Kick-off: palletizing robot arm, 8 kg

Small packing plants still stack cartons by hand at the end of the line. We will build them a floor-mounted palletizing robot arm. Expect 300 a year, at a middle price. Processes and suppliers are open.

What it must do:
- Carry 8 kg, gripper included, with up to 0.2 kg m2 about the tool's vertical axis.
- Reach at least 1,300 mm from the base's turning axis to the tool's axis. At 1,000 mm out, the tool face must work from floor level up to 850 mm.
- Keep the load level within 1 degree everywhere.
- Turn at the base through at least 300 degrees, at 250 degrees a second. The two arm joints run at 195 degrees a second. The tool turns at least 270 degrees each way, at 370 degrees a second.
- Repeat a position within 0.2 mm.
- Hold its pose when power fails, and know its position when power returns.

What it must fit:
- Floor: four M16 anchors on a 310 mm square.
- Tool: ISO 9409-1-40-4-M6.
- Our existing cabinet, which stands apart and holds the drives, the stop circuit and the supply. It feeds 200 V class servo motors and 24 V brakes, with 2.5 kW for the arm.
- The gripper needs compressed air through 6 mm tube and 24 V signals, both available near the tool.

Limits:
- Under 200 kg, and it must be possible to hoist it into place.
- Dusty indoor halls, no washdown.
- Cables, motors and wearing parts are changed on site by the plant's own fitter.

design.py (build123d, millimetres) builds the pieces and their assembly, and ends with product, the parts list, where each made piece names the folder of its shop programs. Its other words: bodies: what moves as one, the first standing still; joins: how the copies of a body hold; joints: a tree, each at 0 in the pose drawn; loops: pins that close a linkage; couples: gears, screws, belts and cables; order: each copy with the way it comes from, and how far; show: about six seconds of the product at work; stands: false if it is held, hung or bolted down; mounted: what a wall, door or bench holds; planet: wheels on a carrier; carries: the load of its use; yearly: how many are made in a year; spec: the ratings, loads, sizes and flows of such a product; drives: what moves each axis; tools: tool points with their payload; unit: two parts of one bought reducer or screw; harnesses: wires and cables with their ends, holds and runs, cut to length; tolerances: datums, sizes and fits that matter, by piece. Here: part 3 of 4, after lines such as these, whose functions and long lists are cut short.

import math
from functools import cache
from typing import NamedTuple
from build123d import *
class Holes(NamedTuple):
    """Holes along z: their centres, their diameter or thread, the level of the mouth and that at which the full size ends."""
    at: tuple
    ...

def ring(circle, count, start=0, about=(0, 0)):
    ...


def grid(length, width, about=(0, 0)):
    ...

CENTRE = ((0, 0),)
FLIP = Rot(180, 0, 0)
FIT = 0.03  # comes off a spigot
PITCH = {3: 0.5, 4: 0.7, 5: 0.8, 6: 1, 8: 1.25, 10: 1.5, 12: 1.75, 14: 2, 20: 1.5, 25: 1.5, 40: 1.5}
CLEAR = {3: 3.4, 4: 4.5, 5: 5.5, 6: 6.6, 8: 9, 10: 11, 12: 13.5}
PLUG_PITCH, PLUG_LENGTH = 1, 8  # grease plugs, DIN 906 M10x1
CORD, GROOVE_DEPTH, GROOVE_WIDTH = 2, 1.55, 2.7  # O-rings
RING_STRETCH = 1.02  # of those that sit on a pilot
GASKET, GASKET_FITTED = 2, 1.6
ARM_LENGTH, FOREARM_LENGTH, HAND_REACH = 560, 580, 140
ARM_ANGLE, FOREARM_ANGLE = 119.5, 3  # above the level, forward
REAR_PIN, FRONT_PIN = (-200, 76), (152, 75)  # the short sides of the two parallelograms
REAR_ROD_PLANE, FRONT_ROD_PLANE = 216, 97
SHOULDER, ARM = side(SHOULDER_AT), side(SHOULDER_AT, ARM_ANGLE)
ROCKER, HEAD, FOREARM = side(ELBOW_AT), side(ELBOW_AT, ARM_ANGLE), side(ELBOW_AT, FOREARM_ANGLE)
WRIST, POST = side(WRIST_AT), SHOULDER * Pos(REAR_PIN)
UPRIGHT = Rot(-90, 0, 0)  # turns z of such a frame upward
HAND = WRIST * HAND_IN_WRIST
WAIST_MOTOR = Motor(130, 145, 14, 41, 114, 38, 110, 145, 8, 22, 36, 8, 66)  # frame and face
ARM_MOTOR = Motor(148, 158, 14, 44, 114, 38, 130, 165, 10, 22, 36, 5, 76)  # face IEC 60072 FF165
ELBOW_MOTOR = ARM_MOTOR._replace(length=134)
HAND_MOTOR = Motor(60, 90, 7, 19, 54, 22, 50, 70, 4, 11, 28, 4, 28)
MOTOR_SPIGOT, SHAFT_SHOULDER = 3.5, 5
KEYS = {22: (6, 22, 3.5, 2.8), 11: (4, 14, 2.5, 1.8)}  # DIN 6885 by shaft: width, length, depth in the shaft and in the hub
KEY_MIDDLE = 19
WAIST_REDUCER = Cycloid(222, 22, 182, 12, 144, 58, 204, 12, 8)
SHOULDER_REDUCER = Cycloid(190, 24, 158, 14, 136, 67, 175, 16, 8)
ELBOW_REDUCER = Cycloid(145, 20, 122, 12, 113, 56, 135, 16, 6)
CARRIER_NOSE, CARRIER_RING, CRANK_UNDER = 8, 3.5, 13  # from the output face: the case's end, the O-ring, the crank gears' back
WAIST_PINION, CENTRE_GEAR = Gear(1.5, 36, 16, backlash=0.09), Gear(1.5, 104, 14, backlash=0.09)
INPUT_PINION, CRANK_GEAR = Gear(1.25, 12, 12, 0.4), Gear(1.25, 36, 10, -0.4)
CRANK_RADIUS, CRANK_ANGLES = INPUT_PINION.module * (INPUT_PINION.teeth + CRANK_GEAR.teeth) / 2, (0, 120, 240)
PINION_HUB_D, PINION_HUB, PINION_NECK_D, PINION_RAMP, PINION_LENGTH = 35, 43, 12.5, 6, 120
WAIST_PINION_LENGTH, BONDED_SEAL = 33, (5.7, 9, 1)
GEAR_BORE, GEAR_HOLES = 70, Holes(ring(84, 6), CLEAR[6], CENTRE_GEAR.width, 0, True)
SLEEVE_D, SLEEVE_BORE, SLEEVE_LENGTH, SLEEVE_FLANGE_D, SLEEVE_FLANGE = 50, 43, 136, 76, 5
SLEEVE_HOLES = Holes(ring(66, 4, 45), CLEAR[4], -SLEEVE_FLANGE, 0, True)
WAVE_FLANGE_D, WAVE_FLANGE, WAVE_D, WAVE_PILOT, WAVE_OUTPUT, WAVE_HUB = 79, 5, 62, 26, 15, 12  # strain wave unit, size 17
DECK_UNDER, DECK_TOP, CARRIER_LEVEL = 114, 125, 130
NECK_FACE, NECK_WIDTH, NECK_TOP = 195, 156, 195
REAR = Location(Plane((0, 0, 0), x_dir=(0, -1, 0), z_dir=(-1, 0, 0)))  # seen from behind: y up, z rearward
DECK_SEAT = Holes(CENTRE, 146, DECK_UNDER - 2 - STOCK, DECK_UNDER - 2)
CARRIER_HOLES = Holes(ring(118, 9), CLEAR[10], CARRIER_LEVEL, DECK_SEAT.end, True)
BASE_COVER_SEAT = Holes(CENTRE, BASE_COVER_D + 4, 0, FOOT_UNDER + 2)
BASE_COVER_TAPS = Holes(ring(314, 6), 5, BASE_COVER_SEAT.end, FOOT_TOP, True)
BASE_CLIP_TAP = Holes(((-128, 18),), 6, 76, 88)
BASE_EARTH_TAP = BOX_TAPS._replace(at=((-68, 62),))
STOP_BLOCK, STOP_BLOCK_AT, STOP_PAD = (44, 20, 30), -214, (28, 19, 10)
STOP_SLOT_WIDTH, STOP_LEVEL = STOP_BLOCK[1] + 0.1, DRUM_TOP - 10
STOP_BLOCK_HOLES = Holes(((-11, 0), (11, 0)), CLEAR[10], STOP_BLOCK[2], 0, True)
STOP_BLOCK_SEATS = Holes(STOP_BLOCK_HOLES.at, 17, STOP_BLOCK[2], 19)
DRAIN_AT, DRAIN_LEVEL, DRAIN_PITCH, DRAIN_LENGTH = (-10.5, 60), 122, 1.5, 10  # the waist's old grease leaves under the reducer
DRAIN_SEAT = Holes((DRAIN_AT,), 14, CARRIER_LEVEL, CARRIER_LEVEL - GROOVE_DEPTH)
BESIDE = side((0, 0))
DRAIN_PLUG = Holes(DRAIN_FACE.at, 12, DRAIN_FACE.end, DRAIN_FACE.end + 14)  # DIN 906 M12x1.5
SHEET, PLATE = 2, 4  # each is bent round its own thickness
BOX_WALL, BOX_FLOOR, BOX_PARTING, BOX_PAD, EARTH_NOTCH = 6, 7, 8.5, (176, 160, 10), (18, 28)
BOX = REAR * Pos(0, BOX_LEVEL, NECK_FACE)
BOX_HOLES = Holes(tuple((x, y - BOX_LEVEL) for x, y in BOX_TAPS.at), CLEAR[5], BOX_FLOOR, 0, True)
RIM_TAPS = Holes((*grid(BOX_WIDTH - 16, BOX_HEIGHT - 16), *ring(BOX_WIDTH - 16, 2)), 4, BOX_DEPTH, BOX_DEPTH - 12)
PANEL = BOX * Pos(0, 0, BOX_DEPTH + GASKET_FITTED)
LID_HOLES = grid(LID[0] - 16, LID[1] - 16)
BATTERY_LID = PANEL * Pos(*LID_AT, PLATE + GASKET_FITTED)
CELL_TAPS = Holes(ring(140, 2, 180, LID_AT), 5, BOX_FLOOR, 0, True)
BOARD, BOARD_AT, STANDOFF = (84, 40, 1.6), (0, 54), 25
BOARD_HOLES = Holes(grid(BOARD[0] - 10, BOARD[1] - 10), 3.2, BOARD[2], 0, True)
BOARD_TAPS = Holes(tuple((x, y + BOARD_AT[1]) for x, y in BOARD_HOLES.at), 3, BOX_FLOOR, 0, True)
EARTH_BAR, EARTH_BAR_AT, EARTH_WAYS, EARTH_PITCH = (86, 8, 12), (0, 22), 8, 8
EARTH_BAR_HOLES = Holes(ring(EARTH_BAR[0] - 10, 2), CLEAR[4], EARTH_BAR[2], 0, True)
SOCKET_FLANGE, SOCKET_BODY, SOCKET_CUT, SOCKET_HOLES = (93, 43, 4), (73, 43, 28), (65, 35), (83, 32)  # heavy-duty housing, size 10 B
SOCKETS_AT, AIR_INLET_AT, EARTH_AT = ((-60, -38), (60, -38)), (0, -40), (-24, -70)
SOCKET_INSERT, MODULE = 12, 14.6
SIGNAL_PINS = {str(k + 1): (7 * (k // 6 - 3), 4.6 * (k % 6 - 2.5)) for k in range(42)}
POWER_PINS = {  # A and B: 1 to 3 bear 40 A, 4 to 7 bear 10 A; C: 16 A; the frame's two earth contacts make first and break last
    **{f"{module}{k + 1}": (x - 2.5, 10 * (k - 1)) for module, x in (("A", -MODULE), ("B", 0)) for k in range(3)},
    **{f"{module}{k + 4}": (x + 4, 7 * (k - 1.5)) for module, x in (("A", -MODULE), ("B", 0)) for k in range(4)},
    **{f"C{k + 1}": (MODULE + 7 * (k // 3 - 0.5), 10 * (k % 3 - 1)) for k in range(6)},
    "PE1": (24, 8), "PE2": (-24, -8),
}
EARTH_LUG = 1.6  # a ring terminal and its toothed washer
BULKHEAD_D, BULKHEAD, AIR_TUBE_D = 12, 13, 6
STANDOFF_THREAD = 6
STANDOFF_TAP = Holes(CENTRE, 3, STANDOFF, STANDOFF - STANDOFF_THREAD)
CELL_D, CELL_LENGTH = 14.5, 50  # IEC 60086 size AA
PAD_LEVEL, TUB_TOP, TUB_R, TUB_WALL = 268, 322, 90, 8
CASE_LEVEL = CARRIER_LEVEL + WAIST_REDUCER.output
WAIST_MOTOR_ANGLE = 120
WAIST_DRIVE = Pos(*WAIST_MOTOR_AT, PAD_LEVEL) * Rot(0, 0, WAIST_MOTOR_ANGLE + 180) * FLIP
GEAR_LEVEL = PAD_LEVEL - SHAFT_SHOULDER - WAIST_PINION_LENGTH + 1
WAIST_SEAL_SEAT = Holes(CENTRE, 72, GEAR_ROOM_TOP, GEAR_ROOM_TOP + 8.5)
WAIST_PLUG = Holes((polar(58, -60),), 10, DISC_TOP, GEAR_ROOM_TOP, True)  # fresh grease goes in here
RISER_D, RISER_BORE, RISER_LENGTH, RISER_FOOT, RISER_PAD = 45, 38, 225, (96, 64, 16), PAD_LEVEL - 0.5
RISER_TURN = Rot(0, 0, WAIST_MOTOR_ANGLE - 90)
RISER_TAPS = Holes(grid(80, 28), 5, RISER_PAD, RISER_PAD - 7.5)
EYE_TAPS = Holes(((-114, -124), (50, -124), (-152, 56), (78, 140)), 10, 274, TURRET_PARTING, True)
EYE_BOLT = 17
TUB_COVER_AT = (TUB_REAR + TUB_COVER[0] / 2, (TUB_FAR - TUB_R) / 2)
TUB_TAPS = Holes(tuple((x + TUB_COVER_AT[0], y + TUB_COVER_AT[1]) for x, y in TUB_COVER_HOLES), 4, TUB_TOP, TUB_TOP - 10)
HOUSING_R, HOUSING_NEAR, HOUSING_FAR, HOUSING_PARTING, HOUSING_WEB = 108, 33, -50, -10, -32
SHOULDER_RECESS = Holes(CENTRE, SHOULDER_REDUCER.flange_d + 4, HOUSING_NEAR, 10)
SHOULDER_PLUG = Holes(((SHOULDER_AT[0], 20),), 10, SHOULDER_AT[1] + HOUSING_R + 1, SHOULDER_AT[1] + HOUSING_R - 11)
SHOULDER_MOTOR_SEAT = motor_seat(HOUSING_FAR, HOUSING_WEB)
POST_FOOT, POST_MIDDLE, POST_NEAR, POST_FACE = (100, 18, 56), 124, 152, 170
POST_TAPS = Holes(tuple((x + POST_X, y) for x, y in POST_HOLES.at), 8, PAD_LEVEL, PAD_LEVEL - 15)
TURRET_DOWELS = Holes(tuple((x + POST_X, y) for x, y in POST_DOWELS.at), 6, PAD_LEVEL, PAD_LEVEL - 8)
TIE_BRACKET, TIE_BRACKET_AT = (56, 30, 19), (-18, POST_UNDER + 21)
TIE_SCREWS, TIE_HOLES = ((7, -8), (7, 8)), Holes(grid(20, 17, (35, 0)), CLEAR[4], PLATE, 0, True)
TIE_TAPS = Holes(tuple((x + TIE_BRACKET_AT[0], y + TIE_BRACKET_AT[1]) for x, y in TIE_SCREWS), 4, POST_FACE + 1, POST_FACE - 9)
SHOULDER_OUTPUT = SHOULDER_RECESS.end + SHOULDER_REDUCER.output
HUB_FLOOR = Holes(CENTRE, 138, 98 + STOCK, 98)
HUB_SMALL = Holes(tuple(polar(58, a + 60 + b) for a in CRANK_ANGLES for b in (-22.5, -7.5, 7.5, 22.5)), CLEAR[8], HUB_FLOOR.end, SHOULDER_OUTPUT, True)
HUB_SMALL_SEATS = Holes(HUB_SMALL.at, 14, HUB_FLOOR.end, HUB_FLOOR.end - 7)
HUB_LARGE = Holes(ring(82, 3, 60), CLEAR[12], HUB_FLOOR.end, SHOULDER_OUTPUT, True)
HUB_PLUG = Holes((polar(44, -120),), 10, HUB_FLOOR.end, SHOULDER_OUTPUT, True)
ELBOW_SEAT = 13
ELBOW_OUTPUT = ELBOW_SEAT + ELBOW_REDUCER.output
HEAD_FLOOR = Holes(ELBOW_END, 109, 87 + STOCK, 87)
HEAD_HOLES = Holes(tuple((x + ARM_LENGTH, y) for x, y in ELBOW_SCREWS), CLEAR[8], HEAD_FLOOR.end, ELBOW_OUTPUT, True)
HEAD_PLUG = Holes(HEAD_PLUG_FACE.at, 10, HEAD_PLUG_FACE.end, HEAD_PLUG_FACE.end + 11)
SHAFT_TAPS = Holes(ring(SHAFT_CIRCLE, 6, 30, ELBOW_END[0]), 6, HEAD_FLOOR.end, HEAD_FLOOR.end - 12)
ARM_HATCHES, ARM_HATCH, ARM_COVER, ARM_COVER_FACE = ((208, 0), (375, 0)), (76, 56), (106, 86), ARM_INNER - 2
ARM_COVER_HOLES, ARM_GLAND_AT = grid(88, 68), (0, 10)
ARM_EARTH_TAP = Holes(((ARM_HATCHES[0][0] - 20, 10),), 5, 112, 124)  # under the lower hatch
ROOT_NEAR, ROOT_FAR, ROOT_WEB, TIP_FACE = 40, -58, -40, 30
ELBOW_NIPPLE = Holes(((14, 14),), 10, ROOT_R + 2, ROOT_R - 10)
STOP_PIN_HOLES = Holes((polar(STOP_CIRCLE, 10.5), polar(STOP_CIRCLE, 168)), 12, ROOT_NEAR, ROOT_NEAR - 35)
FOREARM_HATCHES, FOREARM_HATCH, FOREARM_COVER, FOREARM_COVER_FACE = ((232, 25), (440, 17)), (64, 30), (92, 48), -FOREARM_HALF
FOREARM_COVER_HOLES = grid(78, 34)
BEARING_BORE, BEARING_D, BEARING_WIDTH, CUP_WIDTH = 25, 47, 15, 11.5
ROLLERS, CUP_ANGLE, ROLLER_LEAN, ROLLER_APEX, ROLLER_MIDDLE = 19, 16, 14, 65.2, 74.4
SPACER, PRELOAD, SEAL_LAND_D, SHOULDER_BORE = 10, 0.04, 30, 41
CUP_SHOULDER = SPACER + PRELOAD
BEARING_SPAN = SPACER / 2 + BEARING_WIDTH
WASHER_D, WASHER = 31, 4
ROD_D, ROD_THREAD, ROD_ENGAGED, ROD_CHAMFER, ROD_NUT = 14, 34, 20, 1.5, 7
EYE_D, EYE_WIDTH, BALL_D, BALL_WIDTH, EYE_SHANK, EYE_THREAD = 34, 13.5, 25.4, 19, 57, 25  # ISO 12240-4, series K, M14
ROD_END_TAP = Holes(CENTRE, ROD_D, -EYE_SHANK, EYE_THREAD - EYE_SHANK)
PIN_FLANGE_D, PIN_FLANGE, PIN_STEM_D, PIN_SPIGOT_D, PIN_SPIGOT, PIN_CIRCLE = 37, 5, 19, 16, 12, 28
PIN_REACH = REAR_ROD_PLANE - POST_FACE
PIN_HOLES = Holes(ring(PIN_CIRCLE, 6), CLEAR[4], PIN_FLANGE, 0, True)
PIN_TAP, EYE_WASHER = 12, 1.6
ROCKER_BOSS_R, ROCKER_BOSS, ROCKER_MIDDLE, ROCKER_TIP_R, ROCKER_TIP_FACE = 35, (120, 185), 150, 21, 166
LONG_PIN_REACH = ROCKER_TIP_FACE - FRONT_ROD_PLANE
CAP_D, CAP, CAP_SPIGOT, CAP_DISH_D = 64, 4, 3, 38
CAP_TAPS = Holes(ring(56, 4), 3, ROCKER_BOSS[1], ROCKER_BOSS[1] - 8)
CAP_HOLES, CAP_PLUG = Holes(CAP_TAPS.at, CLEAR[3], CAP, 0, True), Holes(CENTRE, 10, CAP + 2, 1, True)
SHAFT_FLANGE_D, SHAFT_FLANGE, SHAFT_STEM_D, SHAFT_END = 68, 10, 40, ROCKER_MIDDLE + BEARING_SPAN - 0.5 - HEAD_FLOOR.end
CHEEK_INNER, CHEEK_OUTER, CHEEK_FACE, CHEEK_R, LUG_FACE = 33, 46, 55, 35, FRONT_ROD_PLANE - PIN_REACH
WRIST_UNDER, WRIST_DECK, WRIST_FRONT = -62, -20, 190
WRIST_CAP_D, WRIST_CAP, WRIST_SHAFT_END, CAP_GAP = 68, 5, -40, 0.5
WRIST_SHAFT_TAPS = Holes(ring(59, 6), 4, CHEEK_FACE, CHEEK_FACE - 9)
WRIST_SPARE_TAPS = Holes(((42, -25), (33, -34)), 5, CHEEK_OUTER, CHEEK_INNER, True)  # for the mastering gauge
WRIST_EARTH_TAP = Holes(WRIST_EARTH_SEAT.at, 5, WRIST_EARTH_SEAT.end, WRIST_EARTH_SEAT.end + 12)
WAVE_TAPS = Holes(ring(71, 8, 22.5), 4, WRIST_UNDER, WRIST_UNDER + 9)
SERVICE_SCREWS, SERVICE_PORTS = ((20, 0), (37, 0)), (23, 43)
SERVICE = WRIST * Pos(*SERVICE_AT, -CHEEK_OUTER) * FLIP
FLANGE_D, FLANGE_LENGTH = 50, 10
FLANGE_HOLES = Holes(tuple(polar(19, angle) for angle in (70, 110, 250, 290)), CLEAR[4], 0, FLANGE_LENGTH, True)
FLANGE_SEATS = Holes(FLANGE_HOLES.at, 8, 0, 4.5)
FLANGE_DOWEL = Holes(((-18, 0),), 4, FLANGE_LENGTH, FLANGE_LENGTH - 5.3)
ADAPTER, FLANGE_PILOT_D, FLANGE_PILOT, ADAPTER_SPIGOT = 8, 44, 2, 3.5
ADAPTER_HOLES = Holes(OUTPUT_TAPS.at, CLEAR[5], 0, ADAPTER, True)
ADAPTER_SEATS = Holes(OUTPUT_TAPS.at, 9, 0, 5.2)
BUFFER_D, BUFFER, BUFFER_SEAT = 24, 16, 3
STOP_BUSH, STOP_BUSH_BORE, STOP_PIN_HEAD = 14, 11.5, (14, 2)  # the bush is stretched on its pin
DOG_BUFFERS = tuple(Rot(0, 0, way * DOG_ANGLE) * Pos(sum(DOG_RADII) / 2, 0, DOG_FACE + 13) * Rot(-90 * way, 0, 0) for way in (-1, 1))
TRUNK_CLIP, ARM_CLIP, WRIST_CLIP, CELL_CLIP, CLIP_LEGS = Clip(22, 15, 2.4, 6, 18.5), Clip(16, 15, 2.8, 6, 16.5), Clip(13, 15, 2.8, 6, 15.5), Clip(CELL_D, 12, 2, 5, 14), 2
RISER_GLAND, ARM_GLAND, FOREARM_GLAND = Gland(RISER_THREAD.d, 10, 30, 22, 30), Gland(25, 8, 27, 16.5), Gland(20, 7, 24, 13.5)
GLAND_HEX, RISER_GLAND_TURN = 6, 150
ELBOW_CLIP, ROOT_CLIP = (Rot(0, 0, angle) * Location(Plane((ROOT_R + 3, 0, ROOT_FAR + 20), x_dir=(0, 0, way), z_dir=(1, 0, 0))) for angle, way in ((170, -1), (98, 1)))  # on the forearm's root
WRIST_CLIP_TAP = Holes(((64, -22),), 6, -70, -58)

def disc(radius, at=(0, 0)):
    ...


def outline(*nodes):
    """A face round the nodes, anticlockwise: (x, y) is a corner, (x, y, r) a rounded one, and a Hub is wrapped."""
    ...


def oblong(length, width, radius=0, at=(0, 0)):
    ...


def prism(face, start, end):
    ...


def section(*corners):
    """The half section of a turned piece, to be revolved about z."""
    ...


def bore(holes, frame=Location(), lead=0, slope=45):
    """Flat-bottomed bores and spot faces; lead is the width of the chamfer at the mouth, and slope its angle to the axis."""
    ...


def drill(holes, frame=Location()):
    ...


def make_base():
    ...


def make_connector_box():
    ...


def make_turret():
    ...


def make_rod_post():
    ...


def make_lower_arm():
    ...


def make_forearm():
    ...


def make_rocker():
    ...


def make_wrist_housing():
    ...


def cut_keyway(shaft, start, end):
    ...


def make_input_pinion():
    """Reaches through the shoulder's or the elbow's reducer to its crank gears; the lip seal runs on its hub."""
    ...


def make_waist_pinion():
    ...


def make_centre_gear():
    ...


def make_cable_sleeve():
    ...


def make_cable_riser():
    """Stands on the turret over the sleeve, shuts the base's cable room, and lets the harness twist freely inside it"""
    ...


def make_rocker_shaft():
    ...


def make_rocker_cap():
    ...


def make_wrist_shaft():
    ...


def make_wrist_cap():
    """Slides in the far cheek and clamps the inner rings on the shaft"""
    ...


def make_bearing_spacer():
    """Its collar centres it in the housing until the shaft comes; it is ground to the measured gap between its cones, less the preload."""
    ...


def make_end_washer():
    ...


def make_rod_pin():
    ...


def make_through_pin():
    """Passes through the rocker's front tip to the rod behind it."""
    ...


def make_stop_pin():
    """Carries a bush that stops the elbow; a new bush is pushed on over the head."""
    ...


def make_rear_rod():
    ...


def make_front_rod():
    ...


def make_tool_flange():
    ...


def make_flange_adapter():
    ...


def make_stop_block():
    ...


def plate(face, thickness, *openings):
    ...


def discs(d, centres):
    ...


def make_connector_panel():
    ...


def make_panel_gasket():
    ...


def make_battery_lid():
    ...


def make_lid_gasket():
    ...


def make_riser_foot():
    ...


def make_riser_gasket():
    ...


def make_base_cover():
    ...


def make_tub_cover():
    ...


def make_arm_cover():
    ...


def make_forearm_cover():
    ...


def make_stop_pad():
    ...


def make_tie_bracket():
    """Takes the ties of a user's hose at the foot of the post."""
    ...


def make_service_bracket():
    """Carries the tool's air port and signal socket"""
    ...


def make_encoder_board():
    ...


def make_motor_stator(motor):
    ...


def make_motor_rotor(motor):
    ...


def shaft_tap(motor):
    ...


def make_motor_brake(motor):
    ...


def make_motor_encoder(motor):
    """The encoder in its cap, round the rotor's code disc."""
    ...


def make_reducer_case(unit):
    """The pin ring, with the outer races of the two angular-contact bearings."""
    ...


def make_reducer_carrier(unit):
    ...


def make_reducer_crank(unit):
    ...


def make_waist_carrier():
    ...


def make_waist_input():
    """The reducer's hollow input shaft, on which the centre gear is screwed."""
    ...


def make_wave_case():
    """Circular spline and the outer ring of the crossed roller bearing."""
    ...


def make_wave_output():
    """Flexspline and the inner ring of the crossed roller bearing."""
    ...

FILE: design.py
def make_wave_generator():
    r, shaft = (FLANGE_PILOT_D - FIT) / 2 - 1.05, HAND_MOTOR.shaft / 2
    with BuildPart() as generator:
        revolve(section((shaft, WAVE_HUB), (10, WAVE_HUB), (10, WAVE_PILOT - 9), (r, WAVE_PILOT - 9), (r, WAVE_PILOT - 1), (10, WAVE_PILOT - 1), (10, WRIST_DECK - WRIST_UNDER - SHAFT_SHOULDER), (shaft, WRIST_DECK - WRIST_UNDER - SHAFT_SHOULDER, 0.4)))
        cut_keyway(HAND_MOTOR.shaft, 0, 40)
    return generator.part


# ======== Standard parts

@cache
def make_cap_screw(d, length):
    """ISO 4762"""
    head, key = {3: (5.5, 2.5), 4: (7, 3), 5: (8.5, 4), 6: (10, 5), 8: (13, 6), 10: (16, 8), 12: (18, 10)}[d]
    with BuildPart() as screw:
        revolve(section((0, -length), (d / 2, -length, PITCH[d] / 2), (d / 2, 0), (head / 2, 0), (head / 2, d, d / 10), (0, d)))
        add(hexagon(key, 0.45 * d, d), mode=Mode.SUBTRACT)
    return screw.part


def hexagon(flats, start, end):
    return prism(outline(*ring(flats / math.cos(math.pi / 6), 6)), start, end)


@cache
def make_nut(d, flats, height):
    with BuildPart() as nut:
        add(hexagon(flats, 0, height))
        Hole(d / 2)
    return nut.part

def earth_ways():
    return [EARTH_PITCH * (k - (EARTH_WAYS - 1) / 2) for k in range(EARTH_WAYS)]


def make_earth_bar():
    """A brass bar with a clamping screw for each wire."""
    length, width, height = EARTH_BAR
    with BuildPart() as bar:
        extrude(oblong(length, width), height, dir=(0, 0, 1))
        add([prism(disc(3, (x, 0)), height, height + 4) for x in earth_ways()])
        bore(Holes(tuple((x, height / 2) for x in earth_ways()), 4.5, width / 2, -width / 2, True), Location(Plane.XZ))
        add([prism(oblong(10, width, at=at), height - 2, height) for at in EARTH_BAR_HOLES.at], mode=Mode.SUBTRACT)
        drill(EARTH_BAR_HOLES)
    return bar.part


@cache
def make_washer(hole, d, thickness=EYE_WASHER):
    return plate(disc(d / 2), thickness, disc(hole / 2))


@cache
def make_dowel(d, length):
    """ISO 2338"""
    with BuildPart() as dowel:
        revolve(section((0, 0), (d / 2, 0, 0.4), (d / 2, length, 0.4), (0, length)))
    return dowel.part


def make_diamond_pin(d, length):
    """The half below the middle is relieved, and bears along y only."""
    with BuildPart() as pin:
        add(make_dowel(d, length))
        add(prism(disc(d) - outline((0.4 * d, 0), (0, 0.7 * d), (-0.4 * d, 0), (0, -0.7 * d)), 0, length / 2), mode=Mode.SUBTRACT)
    return pin.part


@cache
def make_key(shaft):
    """DIN 6885 A, as it lies in the motor's shaft"""
    width, length, depth, _ = KEYS[shaft]
    with BuildPart() as key:
        with BuildSketch(Plane.YZ.offset(shaft / 2 - depth)), Locations((0, KEY_MIDDLE)):
            SlotOverall(length, width, rotation=90)
        extrude(amount=width)
    return key.part


@cache
def make_o_ring(ring_bore):
    with BuildPart() as o_ring:
        Torus((ring_bore + CORD) / 2, CORD / 2)
    return o_ring.part


def make_pilot_ring(pilot):
    """As stretched on the root of its groove."""
    return make_o_ring(pilot - 2 * GROOVE_DEPTH)


@cache
def make_lip_seal(shaft, outside, width):
    """DIN 3760 A; the air side lies on z = 0"""
    r, room = shaft / 2, (outside - shaft) / 2
    case = [(0.93, 0), (1, 0.1), (1, 0.9), (0.93, 1), (0.76, 1), (0.72, 0.95), (0.72, 0.28)]
    lip = [(0.3, 0.28), (0.25, 0.42), (0.3, 0.56), (0.41, 0.66), (0.3, 0.95), (0.23, 0.95), (0, 0.72), (0.205, 0.28), (0.22, 0)]
    with BuildPart() as seal:
        revolve(section(*[(r + a * room, b * width) for a, b in case], *[(r + a * width, b * width) for a, b in lip]))
    return seal.part


@cache
def make_bearing_cup():
    slope = math.tan(math.radians(CUP_ANGLE))
    with BuildPart() as cup:
        revolve(section((0.04 + ROLLER_APEX * slope, 0), (BEARING_D / 2, 0, 0.6), (BEARING_D / 2, CUP_WIDTH), (0.04 + (ROLLER_APEX + CUP_WIDTH) * slope, CUP_WIDTH)))
    return cup.part


@cache
def make_bearing_cone():
    taper, slope = math.tan(math.radians(CUP_ANGLE - ROLLER_LEAN)), math.tan(math.radians(2 * ROLLER_LEAN - CUP_ANGLE))
    (low, r_low), (high, r_high) = ((z, (z + ROLLER_APEX) * slope + 0.3) for z in (1.5, 12.8))
    with BuildPart() as cone:
        revolve(section((BEARING_BORE / 2, 0), (r_low + 0.5, 0), (r_low + 0.5, low), (r_low, low), (r_high, high), (r_high + 1.5, high), (r_high + 1.5, BEARING_WIDTH), (BEARING_BORE / 2, BEARING_WIDTH, 0.6)))
        with Locations(*[Rot(0, 0, 360 * (k + 0.5) / ROLLERS) * Pos(0, 0, -ROLLER_APEX) * Rot(0, ROLLER_LEAN, 0) * Pos(0, 0, ROLLER_MIDDLE) for k in range(ROLLERS)]):
            Cone((ROLLER_MIDDLE - 5) * taper, (ROLLER_MIDDLE + 5) * taper, 10)
    return cone.part


@cache
def make_rod_end():
    with BuildPart() as body:
        Cylinder(EYE_D / 2, EYE_WIDTH, rotation=(90, 0, 0))
        fillet(body.edges().filter_by(GeomType.CIRCLE), 2)
        revolve(section((0, -EYE_SHANK), (10, -EYE_SHANK), (10, -20), (6, -14), (0, -14)))
        add(hexagon(22, -EYE_SHANK, 8 - EYE_SHANK))
        bore(ROD_END_TAP)
        Sphere(BALL_D / 2 + 0.03, rotation=(90, 0, 0), mode=Mode.SUBTRACT)
    return body.part


@cache
def make_rod_end_ball():
    with BuildPart() as ball:
        Sphere(BALL_D / 2, rotation=(90, 0, 0))
        Box(EYE_D, BALL_WIDTH, EYE_D, mode=Mode.INTERSECT)
        Cylinder(ROD_D / 2, BALL_WIDTH, rotation=(90, 0, 0), mode=Mode.SUBTRACT)
        chamfer(ball.edges().filter_by(GeomType.CIRCLE).group_by(SortBy.RADIUS)[0], 0.4)
    return ball.part


@cache
def make_lifting_eye():
    """DIN 580, M10"""
    with BuildPart() as eye:
        revolve(section((0, -EYE_BOLT), (5, -EYE_BOLT, 0.9), (5, 0), (12.5, 0), (12.5, 4), (8, 8), (0, 8)))
        with Locations((0, 0, 23)):
            Torus(17.5, 5, rotation=(90, 0, 0))
    return eye.part


@cache
def make_grease_plug(d=10, length=PLUG_LENGTH):
    """DIN 906"""
    with BuildPart() as plug:
        revolve(section((0, -length), (d / 2, -length, 0.6), (d / 2, 0, 0.6), (0, 0)))
        add(hexagon(d / 2, -length / 2, 0), mode=Mode.SUBTRACT)
    return plug.part


def make_grease_nipple():
    """DIN 71412 A, M10x1"""
    with BuildPart() as nipple:
        revolve(section((0, -5.5), (5, -5.5, 0.6), (5, 0), (4, 4), (2.2, 9), (3.25, 10.5), (3.25, 11.5), (2, 13.5), (0, 13.5)))
        add(hexagon(11, 0, 4))
    return nipple.part


@cache
def make_buffer():
    with BuildPart() as buffer:
        revolve(section((CLEAR[6] / 2, 0), (BUFFER_D / 2, 0), (BUFFER_D / 2, BUFFER, 2), (5.5, BUFFER), (5.5, BUFFER_SEAT), (CLEAR[6] / 2, BUFFER_SEAT)))
    return buffer.part


def clip_middle(size):
    return (-size.reach, 0, size.d / 2 + size.ring)


@cache
def make_p_clip(size):
    """The screw stands at the origin, and what is held runs along y."""
    x, _, z = clip_middle(size)
    with BuildPart() as clip:
        with BuildSketch(Plane.XZ):
            Polygon((x, 0), (size.width / 2, 0), (size.width / 2, CLIP_LEGS), (x, CLIP_LEGS), align=None)
            with Locations((x, z)):
                Circle(z - 0.1)
                Circle(size.d / 2, mode=Mode.SUBTRACT)
        extrude(amount=size.width / 2, both=True)
        Hole(CLEAR[size.screw] / 2)
    return clip.part


def gland_head(size):
    """The place of the part that grips, beyond the elbow."""
    return Pos(size.d, 0, GLAND_HEX) * Rot(0, size.elbow, 0) * Pos(-size.d, 0, -GLAND_HEX)


@cache
def make_gland(size):
    r, head = size.d / 2, gland_head(size)
    with BuildPart() as gland:
        add([prism(disc(r), -size.thread, 0), hexagon(size.d + 4, 0, GLAND_HEX), head * hexagon(size.d + 4, 7.5, 16)])
        add(head * Solid.revolve(section((0, GLAND_HEX), (r, GLAND_HEX), (r, 9), (r + 1.5, 9), (r + 1.5, size.height, 3.5), (0, size.height)), 360, Axis.Z))
        add(prism(disc(r - 3), -size.thread, GLAND_HEX), mode=Mode.SUBTRACT)
        add(head * Solid.revolve(section((0, GLAND_HEX), (r - 3, GLAND_HEX), (size.bundle / 2, 10), (size.bundle / 2, size.height), (0, size.height)), 360, Axis.Z), mode=Mode.SUBTRACT)
        if size.elbow:
            revolve(Pos(0, 0, GLAND_HEX) * (disc(r) - disc(r - 3)), Axis((size.d, 0, GLAND_HEX), (0, 1, 0)), size.elbow)
    return gland.part


@cache
def make_panel_socket(*pins):
    with BuildPart() as socket:
        add(plate(oblong(*SOCKET_FLANGE[:2], 4), SOCKET_FLANGE[2], *discs(CLEAR[4], grid(*SOCKET_HOLES))))
        add(prism(oblong(*SOCKET_BODY[:2], 5), 0, SOCKET_BODY[2]))
        add(prism(oblong(*SOCKET_CUT, 3), SOCKET_FLANGE[2], SOCKET_BODY[2]), mode=Mode.SUBTRACT)
        add(prism(oblong(SOCKET_CUT[0] - 10, SOCKET_CUT[1] - 3, 2), -SOCKET_INSERT, SOCKET_BODY[2] - 4))
        bore(Holes(pins, 2.5, SOCKET_BODY[2] - 4, 12))
        with Locations(*[(x, 0, SOCKET_BODY[2] / 2) for x in (-20, 20)]):  # pins for the hood's levers
            Cylinder(3, SOCKET_BODY[1] + 10, rotation=(90, 0, 0))
    return socket.part


@cache
def make_bulkhead(way_d):
    """A push-in air union or an M12 socket: its hexagon bears on z = 0, and a nut goes on from below."""
    with BuildPart() as bulkhead:
        revolve(section((0, -BULKHEAD), (BULKHEAD_D / 2, -BULKHEAD, 0.6), (BULKHEAD_D / 2, BULKHEAD, 0.6), (0, BULKHEAD)))
        add(hexagon(15, 0, 5))
        bore(Holes(CENTRE, way_d, BULKHEAD, -BULKHEAD if way_d == AIR_TUBE_D else 4))
    return bulkhead.part


@cache
def make_standoff():
    with BuildPart() as standoff:
        add([hexagon(5.5, 0, STANDOFF), prism(disc(1.5), -STANDOFF_THREAD, 0)])
        bore(STANDOFF_TAP)
    return standoff.part


@cache
def make_cell():
    with BuildPart() as cell:
        revolve(section((0, 0), (CELL_D / 2, 0, 0.5), (CELL_D / 2, CELL_LENGTH, 0.5), (0, CELL_LENGTH)))
    return cell.part


# ======== Places

def level(frame, z, way=1, at=(0, 0)):
    """The place at a level of a frame, looking along its z (1) or against it (-1)."""
    return frame * Pos(*at, z) * (FLIP if way < 0 else Location())


def each(frame, centres, z, way=1):
    return [level(frame, z, way, at) for at in centres]


def cranks(frame):
    return [frame * Rot(0, 0, angle) * Pos(CRANK_RADIUS, 0) * Rot(0, 0, 180 / CRANK_GEAR.teeth) for angle in CRANK_ANGLES]


FLOOR = Location()
WAIST_UNIT, SHOULDER_UNIT, ELBOW_UNIT, HAND_UNIT = level(FLOOR, CASE_LEVEL, -1), level(SHOULDER, SHOULDER_RECESS.end), level(FOREARM, ELBOW_SEAT), level(HAND, WRIST_UNDER)
SHOULDER_CARRIER, ELBOW_CARRIER = level(ARM, SHOULDER_RECESS.end), level(HEAD, ELBOW_SEAT)
SHOULDER_DRIVE, ELBOW_DRIVE = level(SHOULDER, HOUSING_FAR), level(FOREARM, ROOT_FAR)
SIDEWAYS = Rot(0, 0, -90)  # keeps the flange motor's plugs out of the forearm's sweep
HAND_DRIVE = level(HAND * SIDEWAYS, WRIST_DECK, -1)
ARM_ROTORS = (level(ARM, HOUSING_FAR), level(HEAD, ROOT_FAR))
PINION_ENDS = [level(rotor, SHAFT_SHOULDER + PINION_LENGTH) for rotor in ARM_ROTORS]
IN_MESH = Rot(0, 0, WAIST_MOTOR_ANGLE + 180 / CENTRE_GEAR.teeth)
OUTPUT = level(HAND_UNIT, -WAVE_OUTPUT - ADAPTER)
TOOL = level(OUTPUT, -FLANGE_LENGTH)
PIVOTS = (level(ROCKER, ROCKER_MIDDLE), WRIST)
CONES, CUPS = ([level(pivot, way * apart / 2, way) for pivot in PIVOTS for way in (-1, 1)] for apart in (SPACER, CUP_SHOULDER))
PIVOT_SEALS = (level(ROCKER, ROCKER_BOSS[0] + 0.5), level(WRIST, 0.5 - TIP_FACE), level(WRIST, TIP_FACE - 0.5, -1))
END_WASHERS = (level(WAIST_DRIVE, SHAFT_SHOULDER + WAIST_PINION_LENGTH), level(PIVOTS[0], BEARING_SPAN))
FAR_CAP = level(WRIST, -CHEEK_FACE - CAP_GAP, -1)
ROD_PINS = (level(POST, POST_FACE), level(ROCKER, POST_FACE, at=REAR_PIN), level(WRIST, LUG_FACE, at=FRONT_PIN))
THROUGH_PIN = level(ROCKER, ROCKER_TIP_FACE, -1, FRONT_PIN)
PIN_ENDS = [*[level(pin, PIN_REACH + BALL_WIDTH / 2) for pin in ROD_PINS], level(THROUGH_PIN, LONG_PIN_REACH + BALL_WIDTH / 2)]
ALONG_ROD = Location(Plane((0, 0, 0), x_dir=(0, 1, 0), z_dir=(1, 0, 0)))
RODS = ((level(POST, REAR_ROD_PLANE) * Rot(0, 0, ARM_ANGLE) * ALONG_ROD, ARM_LENGTH), (level(ROCKER, FRONT_ROD_PLANE, at=FRONT_PIN) * Rot(0, 0, FOREARM_ANGLE) * ALONG_ROD, FOREARM_LENGTH))
RIGHT_ENDS, LEFT_ENDS = [level(rod, 0, -1) for rod, _ in RODS], [level(rod, centres) for rod, centres in RODS]
BUFFERS, STOP_PINS = [ARM * place for place in DOG_BUFFERS], each(FOREARM, STOP_PIN_HOLES.at, ROOT_NEAR)
STOP = Pos(STOP_BLOCK_AT, 0, STOP_LEVEL)
RISER = level(RISER_TURN, RISER_PAD + GASKET_FITTED)
RISER_TOP = level(RISER, RISER_LENGTH) * Rot(0, 0, RISER_GLAND_TURN)
ARM_COVERS = [cover * Rot(0, 0, turn) for cover, turn in zip(each(ARM, ARM_HATCHES, ARM_COVER_FACE - SHEET), (180, 0))]
FOREARM_COVERS = each(FOREARM, FOREARM_HATCHES, FOREARM_COVER_FACE - SHEET)
ARM_GLANDS, FOREARM_GLANDS = [level(cover, 0, -1, ARM_GLAND_AT) for cover in ARM_COVERS], [level(cover, 0, -1) for cover in FOREARM_COVERS]
BASE_CLIP = level(FLOOR, BASE_CLIP_TAP.top, -1, BASE_CLIP_TAP.at[0]) * Rot(0, 0, -90)
HAND_CLIP = level(WRIST, WRIST_CLIP_TAP.top, -1, WRIST_CLIP_TAP.at[0]) * Rot(0, 0, -90)
CLIPS = (BASE_CLIP, FOREARM * ELBOW_CLIP, FOREARM * ROOT_CLIP, HAND_CLIP)
CELL_CLIPS = [level(BOX, BOX_FLOOR, at=at) * Rot(0, 0, 180 * (at[0] > 0)) for at in CELL_TAPS.at]
CELLS = [Pos((clip * Pos(clip_middle(CELL_CLIP))).position) * Pos(0, 0, -CELL_LENGTH / 2) for clip in CELL_CLIPS]
BOARD_PLACE, EARTH_BAR_PLACE = level(BOX, BOX_FLOOR + STANDOFF, at=BOARD_AT), level(BOX, BOX_FLOOR, at=EARTH_BAR_AT)
SOCKETS = each(PANEL, SOCKETS_AT, PLATE)
PANEL_EARTH, BASE_EARTH, ARM_EARTH = level(PANEL, 0, -1, EARTH_AT), level(REAR, NECK_FACE, at=BASE_EARTH_TAP.at[0]), level(ARM, ARM_EARTH_TAP.top, -1, ARM_EARTH_TAP.at[0])
WRIST_EARTH = level(WRIST, WRIST_EARTH_TAP.top, -1, WRIST_EARTH_TAP.at[0])
TOOL_PORTS = each(SERVICE * Location(Plane.YZ), [(0, z) for z in SERVICE_PORTS], PLATE)
BULKHEADS = (level(PANEL, PLATE, at=AIR_INLET_AT), *TOOL_PORTS)
TIE_PLACE = level(POST, TIE_TAPS.top, at=TIE_BRACKET_AT)
GREASE_PLUGS = [place for frame, port in ((FLOOR, WAIST_PLUG), (FLOOR, SHOULDER_PLUG), (ARM, HUB_PLUG), (ARM * UPRIGHT, HEAD_PLUG), (level(ROCKER, ROCKER_BOSS[1] + 1), CAP_PLUG)) for place in each(frame, port.at, port.top, port.top - port.end)]


def squeezed(cover):
    """The place of the gasket under a cover."""
    return level(cover, -(GASKET + GASKET_FITTED) / 2)


def motor_screws(place, motor):
    return each(place, ring(motor.circle, 4, 45), -motor.flange, -1)


def case_screws(place, unit):
    return each(place, ring(unit.circle, unit.screws), unit.flange)


if __name__ == "__main__":
    assembly = Compound(children=[
        FLOOR * make_base(),  # Base-1
        level(FLOOR, BASE_COVER_SEAT.end - SHEET) * make_base_cover(),  # Base cover-1
        *[place * make_cap_screw(5, 12) for place in each(FLOOR, BASE_COVER_TAPS.at, BASE_COVER_SEAT.end - SHEET, -1)],  # Base cover screw
        STOP * make_stop_block(),  # Stop block-1
        *[STOP * Pos(5, way * STOP_BLOCK[1] / 2, STOP_BLOCK[2] - STOP_PAD[1] / 2) * Rot(-90 * way, 0, 0) * make_stop_pad() for way in (-1, 1)],  # Stop pad
        *[place * make_cap_screw(10, 40) for place in each(STOP, STOP_BLOCK_HOLES.at, STOP_BLOCK_SEATS.end)],  # Stop screw
        level(FLOOR, CARRIER_LEVEL - GROOVE_DEPTH / 2, at=DRAIN_AT) * make_o_ring(DRAIN_SEAT.d - 2 * CORD),  # Drain seal-1
        level(BESIDE, DRAIN_PLUG.top, -1, DRAIN_PLUG.at[0]) * make_grease_plug(DRAIN_PLUG.d, DRAIN_LENGTH),  # Drain plug-1
        BOX * make_connector_box(),  # Connector box-1
        *[place * make_cap_screw(5, 16) for place in each(BOX, BOX_HOLES.at, BOX_FLOOR)],  # Box screw
        EARTH_BAR_PLACE * make_earth_bar(),  # Earth bar-1
        *[place * make_cap_screw(4, 16) for place in each(EARTH_BAR_PLACE, EARTH_BAR_HOLES.at, EARTH_BAR[2] - 2)],  # Earth bar screw
        *[place * make_standoff() for place in each(BOX, BOARD_TAPS.at, BOX_FLOOR)],  # Standoff
        BOARD_PLACE * make_encoder_board(),  # Encoder board-1
        *[place * make_cap_screw(3, 6) for place in each(BOARD_PLACE, BOARD_HOLES.at, BOARD[2])],  # Board screw
        *[place * make_cell() for place in CELLS],  # Cell
        *[place * make_p_clip(CELL_CLIP) for place in CELL_CLIPS],  # Cell clip
        *[level(clip, CLIP_LEGS) * make_cap_screw(5, 8) for clip in CELL_CLIPS],  # Cell screw
        squeezed(PANEL) * make_panel_gasket(),  # Panel gasket-1
        PANEL * make_connector_panel(),  # Connector panel-1
        squeezed(BATTERY_LID) * make_lid_gasket(),  # Lid gasket-1
        BATTERY_LID * make_battery_lid(),  # Battery lid-1
        *[place * make_cap_screw(4, 16) for place in each(PANEL, RIM_TAPS.at, PLATE)],  # Panel screw
        *[place * make_cap_screw(4, 10) for place in each(BATTERY_LID, LID_HOLES, PLATE)],  # Lid screw
        SOCKETS[0] * make_panel_socket(*POWER_PINS.values()),  # Power socket-1
        SOCKETS[1] * make_panel_socket(*SIGNAL_PINS.values()),  # Signal socket-1
        *[place * make_cap_screw(4, 8) for socket in SOCKETS for place in each(socket, grid(*SOCKET_HOLES), SOCKET_FLANGE[2])],  # Socket screw
        level(PANEL_EARTH, EARTH_LUG) * make_cap_screw(4, 6),  # Panel earth screw-1
        *[level(place, EARTH_LUG) * make_cap_screw(5, 12) for place in (BASE_EARTH, ARM_EARTH, WRIST_EARTH)],  # Earth screw
        *[place * make_bulkhead(AIR_TUBE_D) for place in BULKHEADS[:2]],  # Air union
        BULKHEADS[2] * make_bulkhead(9),  # Tool socket-1
        *[level(place, -PLATE, -1) * make_nut(BULKHEAD_D, 15, 2.5) for place in BULKHEADS],  # Bulkhead nut

        WAIST_UNIT * make_reducer_case(WAIST_REDUCER),  # Waist reducer case-1
        WAIST_UNIT * make_waist_carrier(),  # Waist reducer carrier-1
        IN_MESH * WAIST_UNIT * make_waist_input(),  # Waist reducer input-1
        level(WAIST_UNIT, -WAIST_REDUCER.pilot / 2) * make_pilot_ring(WAIST_REDUCER.pilot_d),  # Waist case seal-1
        *[place * make_cap_screw(8, 35) for place in case_screws(WAIST_UNIT, WAIST_REDUCER)],  # Waist case screw
        *[place * make_cap_screw(10, 35) for place in each(FLOOR, CARRIER_HOLES.at, DECK_SEAT.end, -1)],  # Waist carrier screw
        level(IN_MESH, GEAR_LEVEL) * make_centre_gear(),  # Centre gear-1
        *[place * make_cap_screw(6, 25) for place in each(IN_MESH, GEAR_HOLES.at, GEAR_LEVEL + CENTRE_GEAR.width)],  # Centre gear screw
        level(FLOOR, CARRIER_LEVEL) * make_cable_sleeve(),  # Cable sleeve-1
        level(FLOOR, CARRIER_LEVEL + GROOVE_DEPTH / 2) * make_o_ring(SLEEVE_D + 4),  # Sleeve seal-1
        *[place * make_cap_screw(4, 12) for place in each(FLOOR, SLEEVE_HOLES.at, CARRIER_LEVEL - SLEEVE_FLANGE, -1)],  # Sleeve screw
        FLOOR * make_turret(),  # Turret-1
        level(FLOOR, WAIST_SEAL_SEAT.end, -1) * make_lip_seal(SLEEVE_D, WAIST_SEAL_SEAT.d, 8),  # Waist lip seal-1
        squeezed(RISER) * make_riser_gasket(),  # Riser gasket-1
        RISER * make_riser_foot(),  # Riser foot-1
        RISER * make_cable_riser(),  # Cable riser-1
        *[place * make_cap_screw(5, 12) for place in each(RISER, RISER_TAPS.at, PLATE)],  # Riser screw
        RISER_TOP * make_gland(RISER_GLAND),  # Riser gland-1
        WAIST_DRIVE * make_motor_stator(WAIST_MOTOR),  # Waist motor stator-1
        WAIST_DRIVE * make_motor_rotor(WAIST_MOTOR),  # Waist motor rotor-1
        WAIST_DRIVE * make_motor_brake(WAIST_MOTOR),  # Waist motor brake-1
        WAIST_DRIVE * make_motor_encoder(WAIST_MOTOR),  # Waist motor encoder-1
        level(WAIST_DRIVE, -GROOVE_DEPTH / 2) * make_o_ring(WAIST_MOTOR.pilot + 3),  # Waist motor seal-1
        *[place * make_cap_screw(8, 25) for place in motor_screws(WAIST_DRIVE, WAIST_MOTOR)],  # Waist motor screw
        level(WAIST_DRIVE, SHAFT_SHOULDER) * make_waist_pinion(),  # Waist pinion-1
        *[place * make_key(ARM_MOTOR.shaft) for place in (WAIST_DRIVE, *ARM_ROTORS)],  # Pinion key
        *[place * make_end_washer() for place in END_WASHERS],  # End washer
        *[level(washer, WASHER) * make_cap_screw(8, 20) for washer in END_WASHERS],  # End screw with thread lock
        level(FLOOR, TUB_TOP, at=TUB_COVER_AT) * make_tub_cover(),  # Tub cover-1
        *[place * make_cap_screw(4, 10) for place in each(FLOOR, TUB_TAPS.at, TUB_TOP + SHEET)],  # Tub screw
        *[place * Rot(0, 0, 15) * make_lifting_eye() for place in each(FLOOR, EYE_TAPS.at, EYE_TAPS.top)],  # Lifting eye
        POST * make_rod_post(),  # Rod post-1
        *[place * make_dowel(6, 16) for place in each(FLOOR, TURRET_DOWELS.at, TURRET_DOWELS.end + 0.5)],  # Post dowel
        *[place * make_cap_screw(8, 30) for place in each(FLOOR, POST_TAPS.at, PAD_LEVEL + POST_FOOT[1])],  # Post screw
        TIE_PLACE * make_tie_bracket(),  # Tie bracket-1
        *[place * make_cap_screw(4, 10) for place in each(TIE_PLACE, TIE_SCREWS, PLATE)],  # Tie bracket screw

        SHOULDER_UNIT * make_reducer_case(SHOULDER_REDUCER),  # Shoulder reducer case-1
        SHOULDER_CARRIER * make_reducer_carrier(SHOULDER_REDUCER),  # Shoulder reducer carrier-1
        *[place * make_reducer_crank(SHOULDER_REDUCER) for place in cranks(SHOULDER_CARRIER)],  # Shoulder reducer crank
        level(SHOULDER_UNIT, -SHOULDER_REDUCER.pilot / 2) * make_pilot_ring(SHOULDER_REDUCER.pilot_d),  # Shoulder case seal-1
        level(ARM, SHOULDER_OUTPUT - CARRIER_RING) * make_pilot_ring(SHOULDER_REDUCER.carrier_d),  # Shoulder carrier seal-1
        *[place * make_cap_screw(8, 40) for place in case_screws(SHOULDER_UNIT, SHOULDER_REDUCER)],  # Shoulder case screw
        SHOULDER_DRIVE * make_motor_stator(ARM_MOTOR),  # Shoulder motor stator-1
        ARM_ROTORS[0] * make_motor_rotor(ARM_MOTOR),  # Shoulder motor rotor-1
        SHOULDER_DRIVE * make_motor_brake(ARM_MOTOR),  # Shoulder motor brake-1
        SHOULDER_DRIVE * make_motor_encoder(ARM_MOTOR),  # Shoulder motor encoder-1
        *[level(rotor, -GROOVE_DEPTH / 2) * make_o_ring(ARM_MOTOR.pilot + 3) for rotor in ARM_ROTORS],  # Arm motor seal
        *[place * make_cap_screw(10, 30) for place in motor_screws(SHOULDER_DRIVE, ARM_MOTOR)],  # Shoulder motor screw
        *[level(rotor, SHAFT_SHOULDER) * make_input_pinion() for rotor in ARM_ROTORS],  # Input pinion
        *[end * make_washer(*BONDED_SEAL) for end in PINION_ENDS],  # Pinion screw seal
        *[level(end, BONDED_SEAL[2]) * make_cap_screw(5, 100) for end in PINION_ENDS],  # Pinion screw
        *[level(rotor, 5.5) * make_lip_seal(PINION_HUB_D, SHOULDER_MOTOR_SEAT[1].d, 7) for rotor in ARM_ROTORS],  # Pinion lip seal
        ARM * make_lower_arm(),  # Lower arm-1
        *[place * make_cap_screw(8, 30) for place in each(ARM, HUB_SMALL.at, HUB_SMALL_SEATS.end)],  # Hub screw
        *[place * make_cap_screw(12, 40) for place in each(ARM, HUB_LARGE.at, HUB_FLOOR.end)],  # Large hub screw
        *[place * make_arm_cover() for place in ARM_COVERS],  # Arm cover
        *[place * make_cap_screw(4, 8) for cover in ARM_COVERS for place in each(cover, ARM_COVER_HOLES, 0, -1)],  # Arm cover screw
        *[place * make_gland(ARM_GLAND) for place in ARM_GLANDS],  # Arm gland
        *[level(gland, -SHEET, -1) * make_nut(ARM_GLAND.d, 30, 3.5) for gland in ARM_GLANDS],  # Arm gland nut

        ELBOW_UNIT * make_reducer_case(ELBOW_REDUCER),  # Elbow reducer case-1
        ELBOW_CARRIER * make_reducer_carrier(ELBOW_REDUCER),  # Elbow reducer carrier-1
        *[place * make_reducer_crank(ELBOW_REDUCER) for place in cranks(ELBOW_CARRIER)],  # Elbow reducer crank
        level(ELBOW_UNIT, -ELBOW_REDUCER.pilot / 2) * make_pilot_ring(ELBOW_REDUCER.pilot_d),  # Elbow case seal-1
        level(HEAD, ELBOW_OUTPUT - CARRIER_RING) * make_pilot_ring(ELBOW_REDUCER.carrier_d),  # Elbow carrier seal-1
        *[place * make_cap_screw(6, 35) for place in case_screws(ELBOW_UNIT, ELBOW_REDUCER)],  # Elbow case screw
        *[place * make_cap_screw(8, 30) for place in each(ARM, HEAD_HOLES.at, HEAD_FLOOR.end)],  # Elbow carrier screw
        ELBOW_DRIVE * make_motor_stator(ELBOW_MOTOR),  # Elbow motor stator-1
        ARM_ROTORS[1] * make_motor_rotor(ELBOW_MOTOR),  # Elbow motor rotor-1
        ELBOW_DRIVE * make_motor_brake(ELBOW_MOTOR),  # Elbow motor brake-1
        ELBOW_DRIVE * make_motor_encoder(ELBOW_MOTOR),  # Elbow motor encoder-1
        *[place * make_cap_screw(10, 30) for place in motor_screws(ELBOW_DRIVE, ELBOW_MOTOR)],  # Elbow motor screw
        FOREARM * make_forearm(),  # Forearm-1
        level(FOREARM * UPRIGHT, ELBOW_NIPPLE.top, at=ELBOW_NIPPLE.at[0]) * make_grease_nipple(),  # Grease nipple-1
        *[place * make_forearm_cover() for place in FOREARM_COVERS],  # Forearm cover
        *[place * make_cap_screw(4, 8) for cover in FOREARM_COVERS for place in each(cover, FOREARM_COVER_HOLES, 0, -1)],  # Forearm cover screw
        *[place * make_gland(FOREARM_GLAND) for place in FOREARM_GLANDS],  # Forearm gland
        *[level(gland, -SHEET, -1) * make_nut(FOREARM_GLAND.d, 24, 3) for gland in FOREARM_GLANDS],  # Forearm gland nut
        *[place * make_buffer() for place in BUFFERS],  # Buffer
        *[level(buffer, BUFFER_SEAT) * make_cap_screw(6, 12) for buffer in BUFFERS],  # Buffer screw
        *[place * make_washer(STOP_BUSH_BORE, BUFFER_D, STOP_BUSH) for place in STOP_PINS],  # Stop bush
        *[place * make_stop_pin() for place in STOP_PINS],  # Stop pin

        level(HEAD, HEAD_FLOOR.end) * make_rocker_shaft(),  # Rocker shaft-1
        *[place * make_cap_screw(6, 20) for place in each(ARM, SHAFT_TAPS.at, HEAD_FLOOR.end + SHAFT_FLANGE)],  # Rocker shaft screw
        ROCKER * make_rocker(),  # Rocker-1
        level(ROCKER, ROCKER_BOSS[1]) * make_rocker_cap(),  # Rocker cap-1

        *[place * make_cap_screw(3, 10) for place in each(ROCKER, CAP_TAPS.at, ROCKER_BOSS[1] + CAP)],  # Rocker cap screw
        *[place * make_bearing_cup() for place in CUPS],  # Bearing outer ring
        *[place * make_bearing_cone() for place in CONES],  # Bearing inner ring
        *[level(pivot, -SPACER / 2) * make_bearing_spacer() for pivot in PIVOTS],  # Bearing spacer
        *[place * make_lip_seal(SEAL_LAND_D, BEARING_D, 7) for place in PIVOT_SEALS],  # Pivot lip seal
        *[place * make_rod_pin() for place in ROD_PINS],  # Rod pin
        THROUGH_PIN * make_through_pin(),  # Through pin-1
        *[place * make_cap_screw(4, 12) for pin in (*ROD_PINS, THROUGH_PIN * FLIP) for place in each(pin, PIN_HOLES.at, PIN_FLANGE)],  # Pin screw
        level(RODS[0][0], EYE_SHANK - ROD_ENGAGED) * make_rear_rod(),  # Rear rod-1
        level(RODS[1][0], EYE_SHANK - ROD_ENGAGED) * make_front_rod(),  # Front rod-1
        *[place * make_rod_end() for place in RIGHT_ENDS],  # Rod end
        *[place * make_rod_end_ball() for place in RIGHT_ENDS],  # Rod end ball
        *[level(end, -EYE_SHANK, -1) * make_nut(ROD_D, 21, ROD_NUT) for end in RIGHT_ENDS],  # Rod nut
        *[place * make_rod_end() for place in LEFT_ENDS],  # Left rod end
        *[place * make_rod_end_ball() for place in LEFT_ENDS],  # Left rod end ball
        *[level(end, -EYE_SHANK, -1) * make_nut(ROD_D, 21, ROD_NUT) for end in LEFT_ENDS],  # Left rod nut
        *[place * make_washer(6.4, 18) for place in PIN_ENDS],  # Rod end washer
        *[level(end, EYE_WASHER) * make_cap_screw(6, 12) for end in PIN_ENDS],  # Rod end screw

        WRIST * make_wrist_housing(),  # Wrist housing-1
        level(WRIST, CHEEK_FACE) * make_wrist_shaft(),  # Wrist shaft-1
        *[place * make_cap_screw(4, 12) for place in each(WRIST, WRIST_SHAFT_TAPS.at, CHEEK_FACE + WRIST_CAP)],  # Wrist shaft screw
        FAR_CAP * make_wrist_cap(),  # Wrist cap-1
        level(FAR_CAP, WRIST_CAP) * make_cap_screw(8, 35),  # Wrist cap screw-1
        *[place * make_cap_screw(5, 12) for place in each(WRIST, WRIST_SPARE_TAPS.at, CHEEK_OUTER)],  # Gauge screw
        HAND_UNIT * make_wave_case(),  # Circular spline-1
        HAND_UNIT * make_wave_output(),  # Flexspline-1
        HAND_UNIT * SIDEWAYS * make_wave_generator(),  # Wave generator-1
        level(HAND_UNIT, WAVE_HUB, -1) * make_washer(4.3, 16),  # Generator washer-1
        level(HAND_UNIT, WAVE_HUB - EYE_WASHER, -1) * make_cap_screw(4, 12),  # Generator screw-1
        level(HAND_UNIT, WAVE_PILOT / 2) * make_pilot_ring(WAVE_D),  # Flange case seal-1
        *[place * make_cap_screw(4, 12) for place in each(HAND_UNIT, WAVE_TAPS.at, -WAVE_FLANGE, -1)],  # Flange case screw
        HAND_DRIVE * make_motor_stator(HAND_MOTOR),  # Flange motor stator-1
        HAND_DRIVE * make_motor_rotor(HAND_MOTOR),  # Flange motor rotor-1
        HAND_DRIVE * make_motor_brake(HAND_MOTOR),  # Flange motor brake-1
        HAND_DRIVE * make_motor_encoder(HAND_MOTOR),  # Flange motor encoder-1
        HAND_DRIVE * make_key(HAND_MOTOR.shaft),  # Flange motor key-1
        level(HAND_DRIVE, -GROOVE_DEPTH / 2) * make_o_ring(HAND_MOTOR.pilot + 3),  # Flange motor seal-1
        *[place * make_cap_screw(4, 16) for place in motor_screws(HAND_DRIVE, HAND_MOTOR)],  # Flange motor screw
        OUTPUT * make_flange_adapter(),  # Flange adapter-1
        *[place * make_cap_screw(5, 12) for place in each(OUTPUT, ADAPTER_HOLES.at, ADAPTER_SEATS.end, -1)],  # Adapter screw
        TOOL * make_tool_flange(),  # Tool flange-1
        level(TOOL, FLANGE_LENGTH - 5, at=FLANGE_DOWEL.at[0]) * make_diamond_pin(4, 10),  # Flange dowel-1
        *[place * make_cap_screw(4, 12) for place in each(TOOL, FLANGE_HOLES.at, FLANGE_SEATS.end, -1)],  # Tool flange screw
        SERVICE * make_service_bracket(),  # Service bracket-1
        *[place * make_cap_screw(4, 10) for place in each(SERVICE, SERVICE_SCREWS, PLATE)],  # Service screw

        *[place * make_grease_plug() for place in GREASE_PLUGS],  # Grease plug
        CLIPS[0] * make_p_clip(TRUNK_CLIP),  # Trunk clip-1
        CLIPS[1] * make_p_clip(ARM_CLIP),  # Arm clip-1
        *[place * make_p_clip(WRIST_CLIP) for place in CLIPS[2:]],  # Wrist clip
        *[level(clip, CLIP_LEGS) * make_cap_screw(6, 12) for clip in CLIPS],  # Clip screw
    ])


# ======== Parts list: each piece, and the body of each of its copies

ORANGE, BLACK, BUFF, DARK_STEEL = "#e2761f paint", "#262626 paint", "#d9cba4 plastic", "blackened steel"
AXES = ("Waist", "Shoulder", "Elbow", "Flange")
MOTORS = dict(zip(AXES, (WAIST_MOTOR, ARM_MOTOR, ELBOW_MOTOR, HAND_MOTOR)))
DRIVES = dict(zip(AXES, (WAIST_DRIVE, SHOULDER_DRIVE, ELBOW_DRIVE, HAND_DRIVE)))
PARTS = {}


def made(name, material, finish, *bodies):
    PARTS[name] = ({"folder": name.lower().replace(" ", "_"), "material": material, "finish": finish}, bodies)


def bought(name, what, *bodies, **more):
    PARTS[name] = ({"bought": what, **more}, bodies)


def screws(name, size, count, *bodies):
    """Class 12.9, tightened by torque; all but the earth screws go in with medium thread lock."""
    bought(name, f"ISO4762 {size}", *[body for body in bodies for _ in range(count)], finish=DARK_STEEL)


def o_ring(name, ring_bore, *bodies):
    bought(name, f"ORING {ring_bore}x{CORD}", *bodies, material="rubber NBR")


def pilot_ring(name, pilot, *bodies):
    o_ring(name, round((pilot - 2 * GROOVE_DEPTH) / RING_STRETCH), *bodies)


def threads(*patterns, male=False, pitch=None, **more):
    return [{"male": male, "d": holes.d, "pitch": pitch or PITCH[holes.d], "from": [*at, holes.top], "to": [*at, holes.end], **more} for holes in patterns for at in holes.at]


def stud(d, length, pitch=None):
    return threads(Holes(CENTRE, d, 0, -length), male=True, pitch=pitch)


def servo(axis, rating, brake, grams, body, option=""):
    what, motor = f"AC servo motor 200 V {rating}, 3000 rpm, 5000 rpm at most, with {option}24 V brake {brake} N m and 17 bit absolute encoder", MOTORS[axis]
    bought(f"{axis} motor stator", what, body, finish=BLACK, material="aluminium and electrical steel", grams=0.58 * grams)
    bought(f"{axis} motor rotor", what, f"{axis.lower()} rotor", finish="ground steel", material="steel", grams=0.26 * grams, threads=threads(shaft_tap(motor)))
    bought(f"{axis} motor brake", what, body, finish="zinc steel", material="steel", grams=0.12 * grams)
    bought(f"{axis} motor encoder", what, body, finish=BLACK, material="aluminium", grams=0.04 * grams)


made("Base", "cast iron", BLACK, "base")
made("Turret", "ductile iron", ORANGE, "turret")
made("Rod post", "ductile iron", ORANGE, "turret")
made("Lower arm", "ductile iron", ORANGE, "lower arm")
made("Forearm", "aluminium A356", ORANGE, "forearm")
made("Rocker", "aluminium A356", ORANGE, "rocker")
made("Wrist housing", "aluminium A356", ORANGE, "wrist")
made("Centre gear", "case-hardening steel 16MnCr5", "ground steel", "centre gear")
made("Waist pinion", "case-hardening steel 16MnCr5", "ground steel", "waist rotor")
made("Input pinion", "case-hardening steel 16MnCr5", "ground steel", "shoulder rotor", "elbow rotor")
made("Cable sleeve", "steel C45", DARK_STEEL, "base")
made("Rocker shaft", "alloy steel 42CrMo4", DARK_STEEL, "lower arm")
made("Wrist shaft", "alloy steel 42CrMo4", DARK_STEEL, "wrist")
made("Wrist cap", "steel C45", DARK_STEEL, "wrist")
made("Rocker cap", "steel C45", DARK_STEEL, "rocker")
made("Bearing spacer", "steel C45", DARK_STEEL, "lower arm", "wrist")
made("End washer", "steel C45", DARK_STEEL, "waist rotor", "lower arm")
made("Rod pin", "alloy steel 42CrMo4", DARK_STEEL, "turret", "rocker", "wrist")
made("Through pin", "alloy steel 42CrMo4", DARK_STEEL, "rocker")
made("Stop pin", "alloy steel 42CrMo4", DARK_STEEL, "forearm", "forearm")
made("Rear rod", "steel C45", "zinc steel", "rear rod")
made("Front rod", "steel C45", DARK_STEEL, "front rod")
made("Flange adapter", "steel C45", DARK_STEEL, "flange")
made("Tool flange", "steel C45", DARK_STEEL, "flange")
made("Stop block", "steel C45", DARK_STEEL, "base")
made("Stop pad", "rubber NBR", BUFF, "base", "base")
made("Base cover", "steel DC01", BLACK, "base")
made("Connector box", "aluminium A356", BLACK, "base")
made("Connector panel", "mild steel S235", BLACK, "base")
made("Battery lid", "mild steel S235", BLACK, "base")
made("Panel gasket", "rubber NBR", "black rubber", "base")
made("Lid gasket", "rubber NBR", "black rubber", "base")
made("Riser gasket", "rubber NBR", "black rubber", "turret")
made("Riser foot", "mild steel S235", BLACK, "turret")
made("Cable riser", "mild steel S235", BLACK, "turret")
made("Tub cover", "steel DC01", "zinc steel", "turret")
made("Tie bracket", "mild steel S235", BLACK, "turret")
made("Arm cover", "steel DC01", ORANGE, "lower arm", "lower arm")
made("Forearm cover", "steel DC01", ORANGE, "forearm", "forearm")
made("Service bracket", "mild steel S235", BLACK, "wrist")
made("Encoder board", "FR4", "green plastic", "base")

OIL_SEAL = "shaft oil seal, "  # for the motors whose shafts stand in the grease
servo("Waist", "1 kW 3.2 N m", 5, 6000, "turret", OIL_SEAL)
servo("Shoulder", "1.5 kW 4.8 N m", 8, 8500, "turret")
servo("Elbow", "1 kW 3.2 N m", 4, 7000, "forearm")
servo("Flange", "200 W 0.64 N m", 1.3, 1300, "wrist", OIL_SEAL)
HARD = {"material": "hardened steel", "finish": DARK_STEEL}
